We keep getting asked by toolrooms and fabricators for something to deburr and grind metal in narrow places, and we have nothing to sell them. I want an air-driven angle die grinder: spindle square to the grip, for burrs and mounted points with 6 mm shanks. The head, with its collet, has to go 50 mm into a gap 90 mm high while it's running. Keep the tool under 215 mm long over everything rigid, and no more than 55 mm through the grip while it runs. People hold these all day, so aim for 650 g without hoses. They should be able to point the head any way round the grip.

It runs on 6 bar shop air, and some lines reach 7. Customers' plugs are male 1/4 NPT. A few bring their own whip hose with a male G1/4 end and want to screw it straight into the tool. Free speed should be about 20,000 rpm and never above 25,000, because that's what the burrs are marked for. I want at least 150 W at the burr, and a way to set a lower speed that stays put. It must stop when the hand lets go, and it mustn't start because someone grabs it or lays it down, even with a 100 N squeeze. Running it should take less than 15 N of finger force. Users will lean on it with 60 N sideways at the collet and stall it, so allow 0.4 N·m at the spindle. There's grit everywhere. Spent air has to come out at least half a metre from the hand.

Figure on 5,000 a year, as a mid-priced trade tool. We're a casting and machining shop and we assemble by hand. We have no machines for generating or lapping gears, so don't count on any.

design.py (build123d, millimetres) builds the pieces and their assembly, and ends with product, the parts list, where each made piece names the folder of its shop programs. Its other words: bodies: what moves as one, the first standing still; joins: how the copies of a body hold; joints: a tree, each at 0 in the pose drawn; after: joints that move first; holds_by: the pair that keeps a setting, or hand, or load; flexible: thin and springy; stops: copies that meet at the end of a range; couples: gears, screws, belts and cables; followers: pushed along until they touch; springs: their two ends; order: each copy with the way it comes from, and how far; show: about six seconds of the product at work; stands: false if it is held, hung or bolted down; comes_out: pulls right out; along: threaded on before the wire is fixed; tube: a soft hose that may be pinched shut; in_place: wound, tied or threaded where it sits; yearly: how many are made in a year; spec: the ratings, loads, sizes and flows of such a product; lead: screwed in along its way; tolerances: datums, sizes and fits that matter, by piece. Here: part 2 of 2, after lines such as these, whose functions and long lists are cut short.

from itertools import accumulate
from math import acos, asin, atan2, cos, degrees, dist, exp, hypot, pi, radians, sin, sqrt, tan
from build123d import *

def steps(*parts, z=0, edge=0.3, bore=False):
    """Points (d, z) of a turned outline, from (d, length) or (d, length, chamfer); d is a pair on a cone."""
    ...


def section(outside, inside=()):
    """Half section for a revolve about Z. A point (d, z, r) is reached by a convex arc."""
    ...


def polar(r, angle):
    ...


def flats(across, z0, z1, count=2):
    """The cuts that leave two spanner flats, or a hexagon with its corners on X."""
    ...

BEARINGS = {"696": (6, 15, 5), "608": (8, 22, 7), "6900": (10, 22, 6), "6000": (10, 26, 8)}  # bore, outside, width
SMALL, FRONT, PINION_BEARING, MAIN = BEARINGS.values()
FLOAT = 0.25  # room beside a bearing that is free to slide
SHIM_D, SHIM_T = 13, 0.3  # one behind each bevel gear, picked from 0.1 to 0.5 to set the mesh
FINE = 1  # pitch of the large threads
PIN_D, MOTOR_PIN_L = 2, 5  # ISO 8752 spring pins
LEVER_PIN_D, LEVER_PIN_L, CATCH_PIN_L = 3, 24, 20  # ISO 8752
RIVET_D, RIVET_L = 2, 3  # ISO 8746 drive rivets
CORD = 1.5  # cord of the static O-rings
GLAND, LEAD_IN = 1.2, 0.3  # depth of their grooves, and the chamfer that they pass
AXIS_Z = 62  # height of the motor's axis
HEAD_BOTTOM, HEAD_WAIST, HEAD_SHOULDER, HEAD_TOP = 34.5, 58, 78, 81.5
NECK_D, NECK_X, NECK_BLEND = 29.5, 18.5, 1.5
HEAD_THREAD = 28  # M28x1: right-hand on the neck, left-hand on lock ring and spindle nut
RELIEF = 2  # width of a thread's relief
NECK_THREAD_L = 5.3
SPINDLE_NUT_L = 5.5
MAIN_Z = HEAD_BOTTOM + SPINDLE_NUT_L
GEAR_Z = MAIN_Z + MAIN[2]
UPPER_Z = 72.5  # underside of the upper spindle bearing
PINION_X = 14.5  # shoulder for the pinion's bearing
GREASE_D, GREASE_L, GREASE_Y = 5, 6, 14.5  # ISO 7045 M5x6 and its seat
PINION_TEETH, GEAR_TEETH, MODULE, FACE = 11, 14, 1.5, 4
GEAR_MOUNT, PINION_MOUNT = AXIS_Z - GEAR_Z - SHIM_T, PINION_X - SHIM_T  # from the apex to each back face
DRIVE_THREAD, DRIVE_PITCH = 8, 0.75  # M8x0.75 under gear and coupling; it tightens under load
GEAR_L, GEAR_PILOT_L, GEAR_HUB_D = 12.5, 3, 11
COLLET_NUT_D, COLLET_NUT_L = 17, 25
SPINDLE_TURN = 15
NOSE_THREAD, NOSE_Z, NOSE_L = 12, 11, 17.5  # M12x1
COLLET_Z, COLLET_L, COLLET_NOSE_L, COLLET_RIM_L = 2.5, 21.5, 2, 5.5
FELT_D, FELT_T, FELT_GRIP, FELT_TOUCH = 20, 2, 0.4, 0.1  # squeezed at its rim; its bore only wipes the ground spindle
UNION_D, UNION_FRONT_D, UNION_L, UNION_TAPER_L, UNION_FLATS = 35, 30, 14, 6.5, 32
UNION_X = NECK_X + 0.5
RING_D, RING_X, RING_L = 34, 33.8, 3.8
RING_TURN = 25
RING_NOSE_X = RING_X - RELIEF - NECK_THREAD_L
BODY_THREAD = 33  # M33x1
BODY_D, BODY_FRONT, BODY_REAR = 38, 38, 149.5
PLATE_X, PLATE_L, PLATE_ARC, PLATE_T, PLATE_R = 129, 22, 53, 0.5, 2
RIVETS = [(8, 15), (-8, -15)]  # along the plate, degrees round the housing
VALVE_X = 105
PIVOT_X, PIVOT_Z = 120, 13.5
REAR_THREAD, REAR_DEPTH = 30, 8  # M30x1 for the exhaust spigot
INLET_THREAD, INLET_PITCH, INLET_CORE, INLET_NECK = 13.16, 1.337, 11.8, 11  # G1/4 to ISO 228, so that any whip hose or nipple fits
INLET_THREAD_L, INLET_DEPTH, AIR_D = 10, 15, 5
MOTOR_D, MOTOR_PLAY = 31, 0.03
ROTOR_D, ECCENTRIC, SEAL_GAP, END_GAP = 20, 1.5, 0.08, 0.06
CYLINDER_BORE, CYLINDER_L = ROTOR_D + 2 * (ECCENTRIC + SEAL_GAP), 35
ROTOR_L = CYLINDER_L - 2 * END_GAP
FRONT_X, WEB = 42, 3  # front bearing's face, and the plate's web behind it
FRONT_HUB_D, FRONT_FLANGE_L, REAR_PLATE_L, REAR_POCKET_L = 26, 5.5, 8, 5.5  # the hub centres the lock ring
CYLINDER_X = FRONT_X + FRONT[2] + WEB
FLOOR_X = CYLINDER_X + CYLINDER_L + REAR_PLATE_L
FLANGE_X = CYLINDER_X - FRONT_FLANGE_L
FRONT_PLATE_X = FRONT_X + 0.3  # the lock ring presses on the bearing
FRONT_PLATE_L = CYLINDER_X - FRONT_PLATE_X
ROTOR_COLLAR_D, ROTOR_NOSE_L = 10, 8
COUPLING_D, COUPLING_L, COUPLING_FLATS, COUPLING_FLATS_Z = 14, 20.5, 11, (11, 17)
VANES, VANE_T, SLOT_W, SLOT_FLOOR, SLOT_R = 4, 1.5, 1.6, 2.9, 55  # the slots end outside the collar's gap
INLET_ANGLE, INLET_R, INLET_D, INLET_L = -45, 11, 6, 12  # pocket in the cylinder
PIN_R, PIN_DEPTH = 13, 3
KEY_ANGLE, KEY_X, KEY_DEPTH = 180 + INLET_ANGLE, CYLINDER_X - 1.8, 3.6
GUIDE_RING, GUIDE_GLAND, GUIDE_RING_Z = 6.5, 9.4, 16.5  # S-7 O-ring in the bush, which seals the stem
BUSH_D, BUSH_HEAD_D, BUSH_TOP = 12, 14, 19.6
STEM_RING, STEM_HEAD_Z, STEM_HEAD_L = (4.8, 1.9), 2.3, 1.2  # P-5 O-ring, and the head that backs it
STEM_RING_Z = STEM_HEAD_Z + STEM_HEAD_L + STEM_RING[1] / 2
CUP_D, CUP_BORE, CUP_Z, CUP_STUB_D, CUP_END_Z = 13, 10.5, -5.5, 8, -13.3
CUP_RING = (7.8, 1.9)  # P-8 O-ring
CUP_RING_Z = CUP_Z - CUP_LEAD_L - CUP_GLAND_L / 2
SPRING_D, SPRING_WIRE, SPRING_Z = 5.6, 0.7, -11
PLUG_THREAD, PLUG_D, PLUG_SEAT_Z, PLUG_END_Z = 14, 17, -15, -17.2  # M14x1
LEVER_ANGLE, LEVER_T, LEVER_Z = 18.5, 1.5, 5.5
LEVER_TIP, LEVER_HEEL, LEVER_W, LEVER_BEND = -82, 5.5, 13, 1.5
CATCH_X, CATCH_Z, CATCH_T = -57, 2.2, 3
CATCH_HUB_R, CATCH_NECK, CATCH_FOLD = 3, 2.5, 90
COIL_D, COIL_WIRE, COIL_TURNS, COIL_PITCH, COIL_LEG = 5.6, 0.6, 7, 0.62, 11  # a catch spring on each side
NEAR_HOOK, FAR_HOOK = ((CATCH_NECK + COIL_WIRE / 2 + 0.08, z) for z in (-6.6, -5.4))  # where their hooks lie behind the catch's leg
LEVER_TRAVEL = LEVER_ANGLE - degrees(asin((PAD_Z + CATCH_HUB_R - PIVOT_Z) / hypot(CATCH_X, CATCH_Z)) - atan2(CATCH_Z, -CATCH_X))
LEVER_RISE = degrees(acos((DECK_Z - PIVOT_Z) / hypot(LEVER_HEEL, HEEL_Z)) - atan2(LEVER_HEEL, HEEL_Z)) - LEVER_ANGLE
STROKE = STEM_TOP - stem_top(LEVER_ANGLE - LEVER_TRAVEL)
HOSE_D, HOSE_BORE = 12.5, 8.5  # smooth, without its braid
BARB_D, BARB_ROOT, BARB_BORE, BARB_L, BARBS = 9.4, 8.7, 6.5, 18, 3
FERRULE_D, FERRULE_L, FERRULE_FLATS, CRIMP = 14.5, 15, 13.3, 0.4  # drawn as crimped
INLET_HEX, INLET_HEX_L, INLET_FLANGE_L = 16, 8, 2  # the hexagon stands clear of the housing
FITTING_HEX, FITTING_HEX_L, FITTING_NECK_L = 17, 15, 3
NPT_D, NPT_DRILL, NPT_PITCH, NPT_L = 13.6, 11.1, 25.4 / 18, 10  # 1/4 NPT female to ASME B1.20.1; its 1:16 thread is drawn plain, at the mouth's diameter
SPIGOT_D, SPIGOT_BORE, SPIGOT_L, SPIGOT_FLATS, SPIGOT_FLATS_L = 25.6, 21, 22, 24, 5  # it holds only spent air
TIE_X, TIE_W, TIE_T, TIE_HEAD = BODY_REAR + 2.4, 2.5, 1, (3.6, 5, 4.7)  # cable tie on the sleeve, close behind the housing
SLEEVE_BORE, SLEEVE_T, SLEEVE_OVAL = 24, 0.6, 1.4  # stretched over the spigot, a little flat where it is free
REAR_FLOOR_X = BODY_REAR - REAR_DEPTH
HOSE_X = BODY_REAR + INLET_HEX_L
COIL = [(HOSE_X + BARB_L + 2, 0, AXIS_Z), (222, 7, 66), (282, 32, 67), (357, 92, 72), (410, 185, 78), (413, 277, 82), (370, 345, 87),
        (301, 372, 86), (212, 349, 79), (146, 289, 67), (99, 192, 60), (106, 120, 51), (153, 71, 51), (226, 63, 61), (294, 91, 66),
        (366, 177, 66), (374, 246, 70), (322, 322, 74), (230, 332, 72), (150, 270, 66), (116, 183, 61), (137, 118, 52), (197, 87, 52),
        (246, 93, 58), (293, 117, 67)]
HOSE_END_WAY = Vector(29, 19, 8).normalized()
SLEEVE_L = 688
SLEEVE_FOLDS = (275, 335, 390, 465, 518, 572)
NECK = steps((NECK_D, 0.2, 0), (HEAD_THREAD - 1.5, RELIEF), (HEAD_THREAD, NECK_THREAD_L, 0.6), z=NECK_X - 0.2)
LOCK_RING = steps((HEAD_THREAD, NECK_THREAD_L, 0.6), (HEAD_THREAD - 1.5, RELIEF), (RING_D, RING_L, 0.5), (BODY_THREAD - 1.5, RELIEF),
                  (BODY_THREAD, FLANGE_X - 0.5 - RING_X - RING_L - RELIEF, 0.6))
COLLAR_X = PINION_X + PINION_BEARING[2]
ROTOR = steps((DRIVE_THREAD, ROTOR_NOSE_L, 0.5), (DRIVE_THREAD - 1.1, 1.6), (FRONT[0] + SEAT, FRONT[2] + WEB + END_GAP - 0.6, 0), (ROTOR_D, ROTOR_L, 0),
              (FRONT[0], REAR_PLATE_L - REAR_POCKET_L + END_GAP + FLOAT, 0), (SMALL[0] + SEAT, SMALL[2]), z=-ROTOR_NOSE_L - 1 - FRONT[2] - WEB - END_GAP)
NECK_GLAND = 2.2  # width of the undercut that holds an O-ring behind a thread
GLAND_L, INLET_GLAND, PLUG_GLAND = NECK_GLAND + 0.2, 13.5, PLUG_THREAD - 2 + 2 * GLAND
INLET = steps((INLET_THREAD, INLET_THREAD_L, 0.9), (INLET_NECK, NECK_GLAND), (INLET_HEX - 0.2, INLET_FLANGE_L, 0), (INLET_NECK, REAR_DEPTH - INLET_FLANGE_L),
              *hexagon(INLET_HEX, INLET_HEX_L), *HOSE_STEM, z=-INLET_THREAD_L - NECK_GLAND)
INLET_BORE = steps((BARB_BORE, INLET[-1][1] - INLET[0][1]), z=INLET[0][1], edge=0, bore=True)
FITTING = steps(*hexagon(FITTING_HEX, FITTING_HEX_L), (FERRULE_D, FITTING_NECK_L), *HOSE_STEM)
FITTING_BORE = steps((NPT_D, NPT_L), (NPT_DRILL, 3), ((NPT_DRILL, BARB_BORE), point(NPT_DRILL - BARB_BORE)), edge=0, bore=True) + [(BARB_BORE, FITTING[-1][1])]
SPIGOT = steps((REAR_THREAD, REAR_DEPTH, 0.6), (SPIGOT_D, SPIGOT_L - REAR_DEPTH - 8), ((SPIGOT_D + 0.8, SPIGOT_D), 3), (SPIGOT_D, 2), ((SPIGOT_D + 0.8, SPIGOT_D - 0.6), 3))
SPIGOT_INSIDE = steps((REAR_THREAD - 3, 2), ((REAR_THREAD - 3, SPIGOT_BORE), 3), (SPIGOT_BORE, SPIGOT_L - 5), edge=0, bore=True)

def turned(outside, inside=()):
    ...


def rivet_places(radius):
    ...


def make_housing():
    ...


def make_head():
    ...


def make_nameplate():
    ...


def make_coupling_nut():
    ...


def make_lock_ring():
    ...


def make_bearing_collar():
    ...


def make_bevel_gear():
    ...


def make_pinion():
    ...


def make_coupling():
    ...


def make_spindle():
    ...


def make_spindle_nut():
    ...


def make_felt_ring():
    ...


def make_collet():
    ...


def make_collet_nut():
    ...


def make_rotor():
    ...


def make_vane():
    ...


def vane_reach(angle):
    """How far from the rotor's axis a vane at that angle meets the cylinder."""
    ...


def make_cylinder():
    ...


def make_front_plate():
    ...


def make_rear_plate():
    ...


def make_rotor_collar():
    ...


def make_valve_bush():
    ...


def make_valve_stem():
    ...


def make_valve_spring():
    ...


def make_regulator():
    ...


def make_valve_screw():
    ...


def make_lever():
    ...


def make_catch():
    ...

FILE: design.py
def catch_spring_legs(hook):
    """The coil's two legs from where they leave it, and the degrees wound between them; z = 0 is the middle of the catch."""
    r, low = COIL_D / 2, CATCH_T / 2 + 0.8
    rest, hook = Vector(COIL_LEG, LEVER_Z - CATCH_Z - COIL_WIRE / 2), Vector(hook)
    start = degrees(atan2(rest.Y, rest.X)) + 90 - degrees(asin(r / rest.length))
    end = degrees(atan2(hook.Y, hook.X)) - 90 + degrees(asin(r / hook.length)) + 360
    wound = 360 * COIL_TURNS + end - start
    top = low + COIL_PITCH * wound / 360
    return [Vector(*polar(r, start), top), rest + (0, 0, top)], [Vector(*polar(r, end), low), hook + (0, 0, low), hook - (0, 0, CATCH_T / 2)], wound

def make_catch_spring(hook=NEAR_HOOK):
    """A torsion spring on the catch's pin: one leg lies under the lever, the other is hooked behind the catch's leg."""
    upper, lower, _ = catch_spring_legs(hook)
    wire = COIL_WIRE / 2
    with BuildPart() as spring:
        with BuildSketch(Plane.XY.offset(lower[0].Z - wire - 0.01)):
            Circle(COIL_D / 2 + wire + 0.01)
            Circle(COIL_D / 2 - wire - 0.01, mode=Mode.SUBTRACT)
        extrude(amount=upper[0].Z - lower[0].Z + COIL_WIRE + 0.02)
        for points in (upper, lower):
            with BuildLine() as leg:
                FilletPolyline(*points, radius=2 * COIL_WIRE) if len(points) > 2 else Line(*points)
            with BuildSketch(Plane(points[0], z_dir=points[1] - points[0])):
                Circle(wire)
            sweep(path=leg.wire())
    return spring.part


def make_far_catch_spring():
    return make_catch_spring(FAR_HOOK).mirror(Plane.XY)

# ---- Air supply and exhaust
def make_inlet_bushing():
    with BuildPart() as inlet:
        revolve(section(INLET, INLET_BORE), Axis.Z)
        add(flats(INLET_HEX, REAR_DEPTH, REAR_DEPTH + INLET_HEX_L, 6), mode=Mode.SUBTRACT)
    return inlet.part


def make_exhaust_spigot():
    with BuildPart() as spigot:
        revolve(section(SPIGOT, SPIGOT_INSIDE), Axis.Z)
        add(flats(SPIGOT_FLATS, SPIGOT_L - SPIGOT_FLATS_L, SPIGOT_L), mode=Mode.SUBTRACT)
    return spigot.part


def make_ferrule():
    with BuildPart() as ferrule:
        revolve(section(steps((FERRULE_D, FERRULE_L)), steps((HOSE_D - CRIMP, FERRULE_L), edge=0)), Axis.Z)
        add(flats(FERRULE_FLATS, 2, FERRULE_L - 2, 6), mode=Mode.SUBTRACT)
    return ferrule.part


HOSE_END = Vector(COIL[-1]) + HOSE_END_WAY * BARB_L


def hose_line(start=HOSE_X):
    run = [0, *accumulate(map(dist, COIL, COIL[1:]))]
    loops = Edge.make_spline([Vector(p) for p in COIL], [Vector(1, 0, 0), HOSE_END_WAY], parameters=run, scale=False)
    return Wire([Edge.make_line((start, 0, AXIS_Z), COIL[0]), loops, Edge.make_line(COIL[-1], HOSE_END)])


def hollow(outer, inner):
    """A bent tube: the skins of two solids that share their end planes."""
    ends = [solid.faces().filter_by(GeomType.PLANE).sort_by(Axis.X) for solid in (outer, inner)]
    walls = [face for solid, flat in zip((outer, inner), ends) for face in solid.faces() if face not in flat]
    return Solid(Shell(walls + [Face(a.outer_wire(), [b.outer_wire()]) for a, b in zip(*ends)]))


def make_supply_hose():
    mouth = Plane((HOSE_X, 0, AXIS_Z), z_dir=(1, 0, 0))
    return hollow(*(Solid.sweep(Face(Wire.make_circle(d / 2, mouth)), hose_line()) for d in (HOSE_D, HOSE_BORE)))


def make_exhaust_sleeve():
    line, count, skins = hose_line(BODY_REAR + 0.5), 72, ([], [])
    for k in range(count + 1):
        s = SLEEVE_L * k / count
        kink = sum(exp(-(((s - fold) / 10) ** 2)) for fold in SLEEVE_FOLDS)
        slack, droop = 1 - exp(-((max(s - 25, 0) / 40) ** 2)), exp(-(((s - SLEEVE_L) / 70) ** 2))
        way = line.tangent_at(s / line.length)
        plane = Plane(line.position_at(s / line.length), x_dir=Vector(0, 0, 1) - way * way.Z, z_dir=way)
        r = (SPIGOT_D + (SLEEVE_BORE - SPIGOT_D) * slack) / 2
        high, wide = r + SLEEVE_OVAL * slack + 2 * kink - 4.5 * droop, r - SLEEVE_OVAL * slack - 3.3 * kink - droop
        for skin, wall in zip(skins, (SLEEVE_T, 0)):
            points = [plane.from_local_coords(((high + wall) * cos(radians(a)), (wide + wall) * sin(radians(a)))) for a in range(0, 360, 30)]
            skin.append(Wire([Edge.make_spline(points, periodic=True, parameters=list(range(13)))]))
    return hollow(*map(Solid.make_loft, skins))


# ---- Bought parts, to their sizes
def make_bearing(size):
    """Inner and outer ring, without balls and cage."""
    d, outside, width = size
    return (turned(steps((d + 0.32 * (outside - d), width), edge=0), steps((d, width), edge=0)),
            turned(steps((outside, width)), steps((d + 0.36 * (outside - d), width), edge=0)))


def make_o_ring(bore, cord=CORD):
    with BuildPart() as ring:
        Torus((bore + cord) / 2, cord / 2)
    return ring.part


def make_shim():
    return turned(*(steps((d, SHIM_T), edge=0) for d in (SHIM_D, MAIN[0] + 0.06)))


def make_hose_fitting():
    with BuildPart() as fitting:
        revolve(section(FITTING, FITTING_BORE), Axis.Z)
        add(flats(FITTING_HEX, 0, FITTING_HEX_L, 6), mode=Mode.SUBTRACT)
    return fitting.part


def make_sleeve_tie():
    """Drawn tight, so that it presses the sleeve to two thirds of its wall."""
    r = SPIGOT_D / 2 + SLEEVE_T * 2 / 3
    with BuildPart() as tie:
        Cylinder(r + TIE_T, TIE_W)
        with Locations((r + 0.3, 0)):
            Box(*TIE_HEAD, align=(Align.MIN, Align.CENTER, Align.CENTER))
        Hole(r)
    return tie.part


def make_spring_pin(d, length):
    with BuildPart() as pin:
        Cylinder(d / 2, length)
        chamfer(pin.edges().filter_by(GeomType.CIRCLE), d / 10)
        Hole(0.3 * d)
        Box(0.12 * d, d, length, align=(Align.CENTER, Align.MAX, Align.CENTER), mode=Mode.SUBTRACT)
    return pin.part


def make_drive_rivet():
    return turned([(RIVET_D - 0.5, -RIVET_L), (RIVET_D, 0.6 - RIVET_L), (RIVET_D, 0), (3.5, 0), (0, 1.2, 1.9)])


def make_grease_screw():
    with BuildPart() as screw:
        revolve(section([(3.8, -GREASE_L), (GREASE_D, 0.6 - GREASE_L), (GREASE_D, 0), (9.5, 0), (9.5, 1.6), (0, 3.7, 6.4)]), Axis.Z)
        for plane in (Plane.XZ, Plane.YZ):  # cross recess
            with BuildSketch(plane):
                Polygon((-2.9, 4), (-0.8, 1), (0.8, 1), (2.9, 4), align=None)
            extrude(amount=0.55, both=True, mode=Mode.SUBTRACT)
    return screw.part


def on_axis(x, turn=0):
    """On the motor's axis: local z runs back, local x points up."""
    return Plane((x, 0, AXIS_Z), x_dir=(0, 0, 1), z_dir=(1, 0, 0)).location * Rot(0, 0, turn)


def on_spindle(z, turn=0):
    return Pos(0, 0, z) * Rot(0, 0, turn)


def in_valve(z=0):
    return Pos(VALVE_X, 0, AXIS_Z + z)


MOTOR_TURN = -INLET_ANGLE  # the inlet lies on top
ON_BODY = Pos(0, 0, AXIS_Z)
ON_LEVER = Pos(PIVOT_X, 0, AXIS_Z + PIVOT_Z) * Rot(0, LEVER_ANGLE, 0)
ON_CATCH_PIN = ON_LEVER * Pos(CATCH_X, 0, CATCH_Z) * Rot(90, 0, 0)
ON_HOSE_END = Plane(HOSE_END, z_dir=-HOSE_END_WAY).location
ROTOR_TURN = 30
VANE_ANGLES = [ROTOR_TURN + k * 360 / VANES for k in range(VANES)]
REAR_BEARING_X = FLOOR_X - REAR_POCKET_L + FLOAT

if __name__ == "__main__":
    small, front, pinion_bearing, main = (make_bearing(size) for size in BEARINGS.values())
    motor_pin, vane, rivet, ferrule = make_spring_pin(PIN_D, MOTOR_PIN_L), make_vane(), make_drive_rivet(), make_ferrule()
    shim, motor_middle = make_shim(), CYLINDER_X + CYLINDER_L / 2
    assembly = Compound(children=[
        ON_BODY * make_housing(),  # Motor housing-1
        ON_BODY * make_nameplate(),  # Nameplate-1
        *[ON_BODY * place * rivet for place in rivet_places(BODY_D / 2 + PLATE_T)],  # Drive rivet
        in_valve() * make_valve_bush(),  # Valve bush-1
        in_valve() * make_valve_stem(),  # Valve stem-1
        in_valve(STEM_RING_Z) * make_o_ring(*STEM_RING),  # Stem O-ring-1
        in_valve(GUIDE_RING_Z) * make_o_ring(GUIDE_RING),  # Guide O-ring-1
        in_valve(SPRING_Z) * make_valve_spring(),  # Valve spring-1
        in_valve() * make_regulator(),  # Regulator-1
        in_valve(CUP_RING_Z) * make_o_ring(*CUP_RING),  # Regulator O-ring-1
        in_valve() * make_valve_screw(),  # Valve screw-1
        in_valve(PLUG_SEAT_Z + NECK_GLAND / 2) * make_o_ring(PLUG_THREAD - 2),  # Valve screw O-ring-1
        ON_LEVER * make_lever(),  # Lever-1
        ON_LEVER * Rot(90, 0, 0) * make_spring_pin(LEVER_PIN_D, LEVER_PIN_L),  # Lever pin-1
        ON_CATCH_PIN * Pos(0, 0, -CATCH_T / 2) * make_catch(),  # Safety catch-1
        ON_CATCH_PIN * make_spring_pin(LEVER_PIN_D, CATCH_PIN_L),  # Catch pin-1
        ON_CATCH_PIN * make_catch_spring(),  # Catch spring-1
        ON_CATCH_PIN * make_far_catch_spring(),  # Far catch spring-1
        on_axis(CYLINDER_X + END_GAP, ROTOR_TURN) * make_rotor(),  # Rotor-1
        *[on_axis(motor_middle, a) * Plane((vane_reach(a - MOTOR_TURN), -VANE_T / 2, 0), x_dir=(0, 0, 1), z_dir=(0, 1, 0)).location * vane for a in VANE_ANGLES],  # Vane
        on_axis(CYLINDER_X, MOTOR_TURN) * make_cylinder(),  # Cylinder-1
        on_axis(FRONT_PLATE_X, MOTOR_TURN) * make_front_plate(),  # Front plate-1
        on_axis(FLOOR_X - REAR_PLATE_L, MOTOR_TURN) * make_rear_plate(),  # Rear plate-1
        *[on_axis(x, MOTOR_TURN) * Pos(PIN_R, 0, 0) * motor_pin for x in (CYLINDER_X, CYLINDER_X + CYLINDER_L)],  # Motor pin
        Pos(KEY_X, 0, AXIS_Z - MOTOR_D / 2 + KEY_DEPTH - MOTOR_PIN_L / 2) * motor_pin,  # Motor pin-3
        on_axis(CYLINDER_X - WEB) * make_rotor_collar(),  # Rotor collar-1
        on_axis(FRONT_X) * front[0],  # Front bearing inner ring-1
        on_axis(FRONT_X) * front[1],  # Front bearing outer ring-1
        on_axis(REAR_BEARING_X) * small[0],  # Small bearing inner ring-1
        on_axis(REAR_BEARING_X) * small[1],  # Small bearing outer ring-1
        on_axis(FRONT_X - COUPLING_L) * make_coupling(),  # Coupling-1
        on_axis(RING_NOSE_X, RING_TURN) * make_lock_ring(),  # Lock ring-1
        on_axis(UNION_X, RING_TURN + 30) * make_coupling_nut(),  # Coupling nut-1
        on_axis(COLLAR_X) * make_bearing_collar(),  # Bearing collar-1
        on_axis(PINION_X) * pinion_bearing[0],  # Pinion bearing inner ring-1
        on_axis(PINION_X) * pinion_bearing[1],  # Pinion bearing outer ring-1
        on_axis(PINION_MOUNT) * Rot(180, 0, 0) * make_pinion(),  # Pinion-1
        on_axis(PINION_MOUNT) * shim,  # Shim-1
        ON_BODY * make_head(),  # Angle head-1
        ON_BODY * Plane.XZ.offset(GREASE_Y).location * Rot(0, 0, 20) * make_grease_screw(),  # Grease screw-1
        ON_BODY * Plane.XZ.offset(GREASE_Y - GLAND / 2).location * make_o_ring(GREASE_D),  # Grease screw O-ring-1
        on_spindle(NOSE_Z, SPINDLE_TURN) * make_spindle(),  # Spindle-1
        on_spindle(GEAR_Z + SHIM_T) * make_bevel_gear(),  # Bevel gear-1
        on_spindle(GEAR_Z) * shim,  # Shim-2
        on_spindle(MAIN_Z) * main[0],  # Spindle bearing inner ring-1
        on_spindle(MAIN_Z) * main[1],  # Spindle bearing outer ring-1
        on_spindle(UPPER_Z) * small[0],  # Small bearing inner ring-2
        on_spindle(UPPER_Z) * small[1],  # Small bearing outer ring-2
        on_spindle(HEAD_BOTTOM) * make_spindle_nut(),  # Spindle nut-1
        on_spindle(MAIN_Z - 0.5 - FELT_T) * make_felt_ring(),  # Felt ring-1
        on_spindle(COLLET_Z, SPINDLE_TURN) * make_collet(),  # Collet-1
        on_spindle(0, SPINDLE_TURN) * make_collet_nut(),  # Collet nut-1
        on_axis(REAR_FLOOR_X) * make_inlet_bushing(),  # Inlet bushing-1
        on_axis(REAR_FLOOR_X - NECK_GLAND / 2) * make_o_ring(INLET_NECK),  # Inlet O-ring-1
        on_axis(REAR_FLOOR_X) * make_exhaust_spigot(),  # Exhaust spigot-1
        Pos() * make_supply_hose(),  # Supply hose-1
        Pos() * make_exhaust_sleeve(),  # Exhaust sleeve-1
        on_axis(TIE_X, 240) * make_sleeve_tie(),  # Sleeve tie-1
        on_axis(HOSE_X) * ferrule,  # Ferrule-1
        ON_HOSE_END * ferrule,  # Ferrule-2
        ON_HOSE_END * Pos(0, 0, -FITTING_HEX_L - FITTING_NECK_L) * make_hose_fitting(),  # Hose fitting-1
    ])


def thread(male, d, pitch, z0, z1, **more):
    return {"male": male, "d": d, "pitch": pitch, "from": [0, 0, z0], "to": [0, 0, z1], **more}


def thread_x(male, d, pitch, x0, x1):
    return {"male": male, "d": d, "pitch": pitch, "from": [x0, 0, 0], "to": [x1, 0, 0]}


def made(name, material, finish, *threads):
    return {name: {"folder": name.lower().replace(" ", "_"), "material": material, "finish": finish, **({"threads": list(threads)} if threads else {})}}


def o_ring(bore, cord=CORD):
    return {"bought": f"ORING {bore}x{cord}", "material": "rubber NBR"}


def spring_pin(d, length):
    return {"bought": f"slotted spring pin ISO 8752 {d} x {length}, heavy duty", "material": "spring steel", "finish": "blackened steel"}


def torsion_spring(copy, hook, side):
    x, y, z = catch_spring_legs(hook)[0][1]
    return {"copy": copy, "from": ["lever", list((ON_CATCH_PIN * Pos(x, y, side * z)).position)], "to": ["catch", list((ON_CATCH_PIN * Pos(*hook, 0)).position)]}


def put(*copies, way, travel):
    return {"put": list(copies), "from": way, "travel": travel}


def rings(name, copy=1):
    return f"{name} inner ring-{copy}", f"{name} outer ring-{copy}"


CLOSED = {"Small": "ZZ", "Front": "2RSL", "Pinion": "ZZ", "Spindle": "ZZ"}  # greased for life; the front bearing's low-friction seals keep air out of the head
RED, BLACK = "#a8333a paint", "blackened steel"
TURNING, CASE, ALLOY = "free-cutting steel 11SMnPb30", "case-hardening steel 16MnCr5", "alloy steel 42CrMo4"
UP, DOWN, FORE, AFT, NEAR = [0, 0, 1], [0, 0, -1], [-1, 0, 0], [1, 0, 0], [0, -1, 0]
VANE_WAYS = [[0, *polar(1, 90 + a)] for a in VANE_ANGLES]
CATCH_PIN_AT = list(ON_CATCH_PIN.position)
LEVER_FORE, LEVER_DOWN = -Plane(ON_LEVER).x_dir, -Plane(ON_LEVER).z_dir

product = {
    "name": "Pneumatic angle die grinder",
    "yearly": 5000,
    "pieces": {
        **made("Motor housing", "aluminium A356", RED, thread_x(False, BODY_THREAD, FINE, BODY_FRONT, FLANGE_X), thread_x(False, REAR_THREAD, FINE, REAR_FLOOR_X + RELIEF, BODY_REAR),
               thread_x(False, INLET_THREAD, INLET_PITCH, REAR_FLOOR_X - INLET_DEPTH, REAR_FLOOR_X - GLAND_L),
               {"male": False, "d": PLUG_THREAD, "pitch": FINE, "from": [VALVE_X, 0, PLUG_SEAT_Z + GLAND_L], "to": [VALVE_X, 0, CUP_Z + 1.5]}),
        **made("Angle head", "aluminium A380", RED, thread_x(True, HEAD_THREAD, FINE, NECK_X + RELIEF, NECK[-1][1]), thread(False, HEAD_THREAD, FINE, HEAD_BOTTOM - AXIS_Z, MAIN_Z - 1.2 - AXIS_Z, left=True)),
        **made("Nameplate", "aluminium 5052-H32", "black paint"),
        **made("Valve bush", "brass C360", "brass"),
        **made("Valve stem", TURNING, BLACK),
        **made("Valve spring", "stainless steel 304", "stainless steel"),
        **made("Regulator", "brass C360", "brass"),
        **made("Valve screw", TURNING, BLACK, thread(True, PLUG_THREAD, FINE, PLUG_SEAT_Z + NECK_GLAND, CUP_Z)),
        **made("Lever", "structural steel S355", BLACK),
        **made("Safety catch", "steel DC01", BLACK),
        "Catch spring": {"folder": "catch_spring", "material": "spring steel", "finish": BLACK, "flexible": True},
        "Far catch spring": {"folder": "far_catch_spring", "material": "spring steel", "finish": BLACK, "flexible": True},
        **made("Rotor", CASE, "steel", thread(True, DRIVE_THREAD, DRIVE_PITCH, ROTOR[0][1], ROTOR[0][1] + ROTOR_NOSE_L)),
        **made("Vane", "phenolic laminate", "#8a5a2b plastic"),

        **made("Cylinder", CASE, "steel"),
        **made("Front plate", CASE, "steel"),
        **made("Rear plate", CASE, "steel"),
        **made("Rotor collar", TURNING, "steel"),
        **made("Coupling", ALLOY, BLACK, thread(False, DRIVE_THREAD, DRIVE_PITCH, COUPLING_L - 10, COUPLING_L)),

        **made("Lock ring", TURNING, BLACK, thread(True, HEAD_THREAD, FINE, 0, NECK_THREAD_L, left=True), thread(True, BODY_THREAD, FINE, RING_X + RING_L + RELIEF - RING_NOSE_X, LOCK_RING[-1][1])),
        **made("Coupling nut", TURNING, BLACK, thread(False, HEAD_THREAD, FINE, 0, (UNION_L - RELIEF) / 2), thread(False, HEAD_THREAD, FINE, (UNION_L + RELIEF) / 2, UNION_L, left=True)),
        **made("Bearing collar", TURNING, "steel"),
        **made("Pinion", CASE, "steel"),
        **made("Bevel gear", CASE, "steel", thread(False, DRIVE_THREAD, DRIVE_PITCH, GEAR_PILOT_L, GEAR_L)),
        **made("Spindle", ALLOY, BLACK, thread(True, NOSE_THREAD, FINE, 0, NOSE_L - 2), thread(True, DRIVE_THREAD, DRIVE_PITCH, GEAR_Z - NOSE_Z + GEAR_PILOT_L + 1.1, GEAR_Z - NOSE_Z + GEAR_L + 0.5)),
        **made("Spindle nut", TURNING, BLACK, thread(True, HEAD_THREAD, FINE, 0, SPINDLE_NUT_L, left=True)),
        **made("Felt ring", "felt", "felt"),
        **made("Collet", ALLOY, BLACK),
        **made("Collet nut", ALLOY, BLACK, thread(False, NOSE_THREAD, FINE, 7, COLLET_NUT_L)),
        **made("Inlet bushing", TURNING, "zinc steel", thread(True, INLET_THREAD, INLET_PITCH, INLET[0][1], -NECK_GLAND)),
        **made("Exhaust spigot", "aluminium 6061-T6", "aluminium", thread(True, REAR_THREAD, FINE, 0, REAR_DEPTH)),
        **{f"{name} bearing {ring} ring": {"bought": f"BEARING {code} {closed}"} for (name, closed), code in zip(CLOSED.items(), BEARINGS) for ring in ("inner", "outer")},
        "Stem O-ring": o_ring(*STEM_RING),
        "Guide O-ring": o_ring(GUIDE_RING),
        "Regulator O-ring": o_ring(*CUP_RING),
        "Valve screw O-ring": o_ring(PLUG_THREAD - 2),
        "Inlet O-ring": o_ring(INLET_NECK),
        "Grease screw O-ring": o_ring(GREASE_D),
        "Grease screw": {"bought": f"ISO7045 M{GREASE_D}x{GREASE_L}", "finish": "zinc steel"},
        "Shim": {"bought": f"shim ring {MAIN[0]} x {SHIM_D} x {SHIM_T}, steel", "material": "spring steel", "finish": "steel"},
        "Lever pin": spring_pin(LEVER_PIN_D, LEVER_PIN_L),
        "Catch pin": spring_pin(LEVER_PIN_D, CATCH_PIN_L),
        "Motor pin": spring_pin(PIN_D, MOTOR_PIN_L),
        "Drive rivet": {"bought": f"grooved pin {RIVET_D} x {RIVET_L}, round head, steel, ISO 8746", "material": "mild steel", "finish": "brass"},
        "Supply hose": {"bought": f"braided PVC air hose {HOSE_BORE} x {HOSE_D}, 15 bar", "material": "PVC", "finish": "#e6e4de plastic", "flexible": True, "tube": HOSE_D},
        "Exhaust sleeve": {"bought": f"exhaust sleeve {SLEEVE_BORE} x {SLEEVE_T}, rubber tube", "material": "rubber NBR", "finish": "#3a383a rubber", "flexible": True},
        "Sleeve tie": {"bought": "cable tie 2.5 x 160, nylon, 80 N", "material": "pa66", "finish": "black plastic", "flexible": True},
        "Hose fitting": {"bought": f"hose tail 1/4 NPT female for {HOSE_BORE} mm hose, brass, 20 bar", "material": "brass C360", "finish": "brass", "threads": [thread(False, NPT_D, round(NPT_PITCH, 3), 0, NPT_L)]},
        "Ferrule": {"bought": f"crimp ferrule for {HOSE_D} mm hose", "material": "stainless steel 304", "finish": "stainless steel"},
    },
    "bodies": {  # the head counts as frame; with the coupling nut slack it turns all round the motor's axis
        "frame": ["Motor housing-1"],
        "rotor": ["Rotor-1", "Rotor collar-1", "Coupling-1", "Pinion-1", "Shim-1", "Front bearing inner ring-1", "Small bearing inner ring-1", "Pinion bearing inner ring-1"],
        "spindle": ["Spindle-1", "Bevel gear-1", "Shim-2", "Collet-1", "Spindle bearing inner ring-1", "Small bearing inner ring-2"],
        "collet nut": ["Collet nut-1"],
        **{f"vane {k + 1}": [f"Vane-{k + 1}"] for k in range(VANES)},
        "lever": ["Lever-1", "Catch pin-1"],
        "catch": ["Safety catch-1"],
        "valve": ["Valve stem-1", "Stem O-ring-1"],
        "regulator": ["Regulator-1"],
    },
    # Threads are tightened: lock ring 35 Nm, coupling nut 20, spindle nut 12, valve screw, spigot, gear, coupling and inlet 8; the first five with thread lock.
    "joins": [
        ["Valve bush-1", "Motor housing-1", "press"], ["Lever pin-1", "Motor housing-1", "press"], ["Catch pin-1", "Lever-1", "press"],
        ["Drive rivet-1", "Motor housing-1", "press"], ["Drive rivet-2", "Motor housing-1", "press"],
        ["Motor pin-1", "Cylinder-1", "press"], ["Motor pin-2", "Cylinder-1", "press"], ["Motor pin-3", "Front plate-1", "press"],
        ["Front bearing inner ring-1", "Rotor-1", "press"], ["Small bearing inner ring-1", "Rotor-1", "press"], ["Pinion bearing inner ring-1", "Pinion-1", "press"],
        ["Spindle bearing inner ring-1", "Spindle-1", "press"], ["Small bearing inner ring-2", "Spindle-1", "press"],
        ["Supply hose-1", "Inlet bushing-1", "press"], ["Supply hose-1", "Hose fitting-1", "press"],
        ["Ferrule-1", "Supply hose-1", "crimp"], ["Ferrule-2", "Supply hose-1", "crimp"], ["Exhaust sleeve-1", "Exhaust spigot-1", "press"], ["Sleeve tie-1", "Exhaust sleeve-1", "clamp"],
    ],
    "joints": [
        {"name": "catch", "type": "hinge", "on": "lever", "moves": "catch", "at": CATCH_PIN_AT, "axis": NEAR, "range": [0, CATCH_FOLD]},
        {"name": "lever", "type": "hinge", "on": "frame", "moves": "lever", "at": list(ON_LEVER.position), "axis": NEAR, "range": [-LEVER_RISE, LEVER_TRAVEL], "after": {"catch": CATCH_FOLD}},
        {"name": "valve", "type": "slide", "on": "frame", "moves": "valve", "at": [VALVE_X, 0, AXIS_Z + BUSH_TOP], "axis": DOWN, "range": [0, STROKE + 0.1]},  # as far as the lever pushes it; the spring would give more
        {"name": "regulator", "type": "hinge", "on": "frame", "moves": "regulator", "at": [VALVE_X, 0, AXIS_Z], "axis": UP, "holds_by": ["Regulator O-ring-1", "Regulator-1"]},
        {"name": "rotor", "type": "hinge", "on": "frame", "moves": "rotor", "at": [CYLINDER_X, 0, AXIS_Z], "axis": FORE},
        {"name": "spindle", "type": "hinge", "on": "frame", "moves": "spindle", "at": [0, 0, MAIN_Z], "axis": DOWN},
        # from just touching to right off; 45 degrees tighter, the collet's fingers bend and grip the shank
        {"name": "collet nut", "type": "screw", "on": "spindle", "moves": "collet nut", "at": [0, 0, NOSE_Z], "axis": DOWN, "pitch": FINE, "range": [0, 360 * (COLLET_NUT_L - NOSE_Z) / FINE], "comes_out": True},
        *[{"name": f"vane {k + 1}", "type": "slide", "on": "rotor", "moves": f"vane {k + 1}", "at": [CYLINDER_X + CYLINDER_L / 2, 0, AXIS_Z], "axis": way,
           "range": [ROTOR_D / 2 - vane_reach(a - MOTOR_TURN), vane_reach(180) + 0.05 - vane_reach(a - MOTOR_TURN)], "holds_by": "load"} for k, (a, way) in enumerate(zip(VANE_ANGLES, VANE_WAYS))],
    ],
    "stops": [{"joint": "catch", "at": 0, "between": ["Safety catch-1", "Lever-1"]}, {"joint": "catch", "at": CATCH_FOLD, "between": ["Safety catch-1", "Lever-1"]},
              {"joint": "lever", "at": -LEVER_RISE, "between": ["Lever-1", "Motor housing-1"]}, {"joint": "lever", "at": LEVER_TRAVEL, "between": ["Safety catch-1", "Motor housing-1"]},
              {"joint": "collet nut", "at": 0, "between": ["Collet nut-1", "Collet-1"]}],
    "couples": [{"follows": "spindle", "drive": "rotor", "ratio": PINION_TEETH / GEAR_TEETH, "between": ["Bevel gear-1", "Pinion-1"]}],
    # The vanes have no springs: air under them and centrifugal force push them out
    "followers": [{"joint": "valve", "between": ["Valve stem-1", "Lever-1"], "toward": -1},
                  *[{"joint": f"vane {k + 1}", "between": [f"Vane-{k + 1}", "Cylinder-1"], "toward": 1} for k in range(VANES)]],
    "springs": [{"copy": "Valve spring-1", "from": ["regulator", [VALVE_X, 0, AXIS_Z + SPRING_Z]], "to": ["valve", [VALVE_X, 0, AXIS_Z + STEM_HEAD_Z]]},
                torsion_spring("Catch spring-1", NEAR_HOOK, 1), torsion_spring("Far catch spring-1", FAR_HOOK, -1)],
    "order": [
        {"put": ["Motor housing-1"]},
        {"group": "bush", "steps": [{"put": ["Valve bush-1"]}, put("Guide O-ring-1", way=UP, travel=5)]},
        put("@bush", way=UP, travel=20),
        put("Nameplate-1", way=NEAR, travel=10),
        *[put(f"Drive rivet-{k + 1}", way=[0, *polar(1, 180 - angle)], travel=8) for k, (_, angle) in enumerate(RIVETS)],
        {"group": "stem", "steps": [{"put": ["Valve stem-1"]}, put("Stem O-ring-1", way=UP, travel=25)]},
        put("@stem", way=DOWN, travel=48),
        put("Valve spring-1", way=DOWN, travel=25),
        put("Regulator-1", way=DOWN, travel=26),
        {"group": "valve screw", "steps": [{"put": ["Valve screw-1"]}, put("Valve screw O-ring-1", way=UP, travel=12), put("Regulator O-ring-1", way=UP, travel=5)]},
        put("@valve screw", way=DOWN, travel=16),
        {"group": "front plate", "steps": [{"put": ["Front plate-1"]}, put("Motor pin-3", way=DOWN, travel=6), put(*rings("Front bearing"), way=FORE, travel=10)]},
        {"group": "cylinder", "steps": [{"put": ["Cylinder-1"]}, put("Motor pin-1", way=FORE, travel=5), put("Motor pin-2", way=AFT, travel=5)]},
        {"group": "motor", "steps": [
            {"put": ["Rotor-1"]}, put("Rotor collar-1", way=FORE, travel=22), put("@front plate", way=FORE, travel=22), put("Coupling-1", way=FORE, travel=12),
            *[put(f"Vane-{k + 1}", way=way, travel=10) for k, way in enumerate(VANE_WAYS)],
            put("@cylinder", way=AFT, travel=48), put("Rear plate-1", way=AFT, travel=12), put(*rings("Small bearing"), way=AFT, travel=8)]},
        put("@motor", way=FORE, travel=62),
        put("Lock ring-1", way=FORE, travel=28),
        {"group": "spindle", "steps": [{"put": ["Spindle-1"]}, put(*rings("Spindle bearing"), way=UP, travel=40), put("Shim-2", way=UP, travel=32),
                                       put("Bevel gear-1", way=UP, travel=32), put(*rings("Small bearing", 2), way=UP, travel=8)]},
        {"group": "spindle nut", "steps": [{"put": ["Spindle nut-1"]}, put("Felt ring-1", way=UP, travel=5)]},
        {"group": "pinion", "steps": [{"put": ["Pinion-1"]}, put("Shim-1", way=AFT, travel=25), put(*rings("Pinion bearing"), way=AFT, travel=25)]},
        {"group": "head", "steps": [
            {"put": ["Angle head-1"]}, put("@spindle", way=DOWN, travel=48), put("@spindle nut", way=DOWN, travel=34), {**put("@pinion", way=AFT, travel=24), "lead": -100, "at": [0, 0, AXIS_Z]},  # it winds into mesh
            put("Bearing collar-1", way=AFT, travel=18), put("Grease screw O-ring-1", way=NEAR, travel=6), put("Grease screw-1", way=NEAR, travel=12)]},
        put("Coupling nut-1", way=FORE, travel=16),  # it starts on both threads at once, and draws in the head, which does not turn
        put("@head", way=FORE, travel=22),
        put("Collet-1", way=DOWN, travel=18),
        put("Collet nut-1", way=DOWN, travel=26),
        {"group": "lever", "steps": [{"put": ["Lever-1"]}, {"put": ["Safety catch-1"], "path": [list(3 * LEVER_FORE), list(22 * LEVER_DOWN)]},
                                     *[put(spring, way=list(LEVER_DOWN), travel=20) for spring in ("Far catch spring-1", "Catch spring-1")], put("Catch pin-1", way=NEAR, travel=20)]},
        put("@lever", way=UP, travel=15),
        put("Lever pin-1", way=NEAR, travel=28),
        {"group": "hoses", "steps": [
            {"put": ["Supply hose-1"]}, {"put": ["Exhaust sleeve-1"], "along": "Supply hose-1"},
            put("Exhaust spigot-1", way=FORE, travel=16), put("Ferrule-1", way=FORE, travel=30), put("Inlet bushing-1", way=FORE, travel=34), put("Inlet O-ring-1", way=FORE, travel=14),
            put("Ferrule-2", way=list(HOSE_END_WAY), travel=17), put("Hose fitting-1", way=list(HOSE_END_WAY), travel=20)]},
        put("@hoses", way=AFT, travel=24),  # inlet and then spigot are tightened with the sleeve slid back along the hose
        {"put": ["Sleeve tie-1"], "in_place": "tied"},
    ],
    "show": [{"move": {"catch": CATCH_FOLD}, "seconds": 0.8}, {"move": {"lever": LEVER_TRAVEL}, "seconds": 0.6}, {"move": {"rotor": 360 * GEAR_TEETH / 2}, "seconds": 3.5, "steady": True},
             {"move": {"lever": 0}, "seconds": 0.6}, {"move": {"catch": 0}, "seconds": 0.5}],
    "stands": False,
    "tolerances": {  # the faces that set the rotor's clearances; the collar comes in lengths 0.02 apart, picked to suit the bearing
        "Rotor": {"datums": [[7, 5, 0]], "features": [{"at": [7, 5, ROTOR_L], "place": 0.005}]},
        "Cylinder": {"datums": [[0, -13, 0]], "features": [{"at": [0, -13, CYLINDER_L], "place": 0.005}]},
        "Rotor collar": {"datums": [[4.7, 0, 0]], "features": [{"at": [4.7, 0, WEB + END_GAP], "place": 0.005}]},
        "Motor housing": {"datums": [[FLOOR_X, 0, -11]], "features": [{"at": [CYLINDER_X + CYLINDER_L / 2, 0, MOTOR_D / 2], "size": "H7"}]},
        "Front plate": {"datums": [[0, -13, FRONT_PLATE_L]], "features": [{"at": [0, -10, FRONT_PLATE_L - WEB], "place": 0.015}]},
        # the head's two axes must meet; the shims take up what the shoulders and the gears' backs stray
        "Angle head": {"datums": [[0, 12.5, GEAR_Z - AXIS_Z], [0, MAIN[1] / 2, GEAR_Z - AXIS_Z - 3]],
                       "features": [{"at": [PINION_X + 3, 0, PINION_BEARING[1] / 2], "size": "H7", "position": 0.04}, {"at": [PINION_X, 0, 10.3], "place": 0.05},
                                    {"at": [0, SMALL[1] / 2, UPPER_Z - AXIS_Z + 3], "size": "H7", "position": 0.03}]},
    },
    "spec": {
        "rpm": 20000,
        "mates": [["Hose fitting-1", "1/4 NPT"], ["Motor housing-1", "G1/4"]],
        "work": [{"drive": "lever", "by": "finger", "out": "valve", "travel": round(STROKE, 1)}],
        "loads": [{"in": "Motor housing-1", "bar": 7}, {"in": "Hose fitting-1", "bar": 7}, {"joint": "spindle", "newton_metres": 0.4}, {"on": "Lever-1", "newtons": 100, "way": list(LEVER_DOWN), "at": list((ON_LEVER * Pos(LEVER_TIP + 5, 0, LEVER_Z + LEVER_T)).position)},
                  {"on": "Collet nut-1", "newtons": 60, "way": AFT}],
        "flows": [{"of": "air", "bar": 6, "in": list(HOSE_END + HOSE_END_WAY * 14), "out": [FLOOR_X - REAR_PLATE_L - 4, 0, AXIS_Z + INLET_R],
                   "open": {"catch": CATCH_FOLD, "lever": LEVER_TRAVEL}, "shut": {"lever": 0}, "bore": 4}],
    },
}
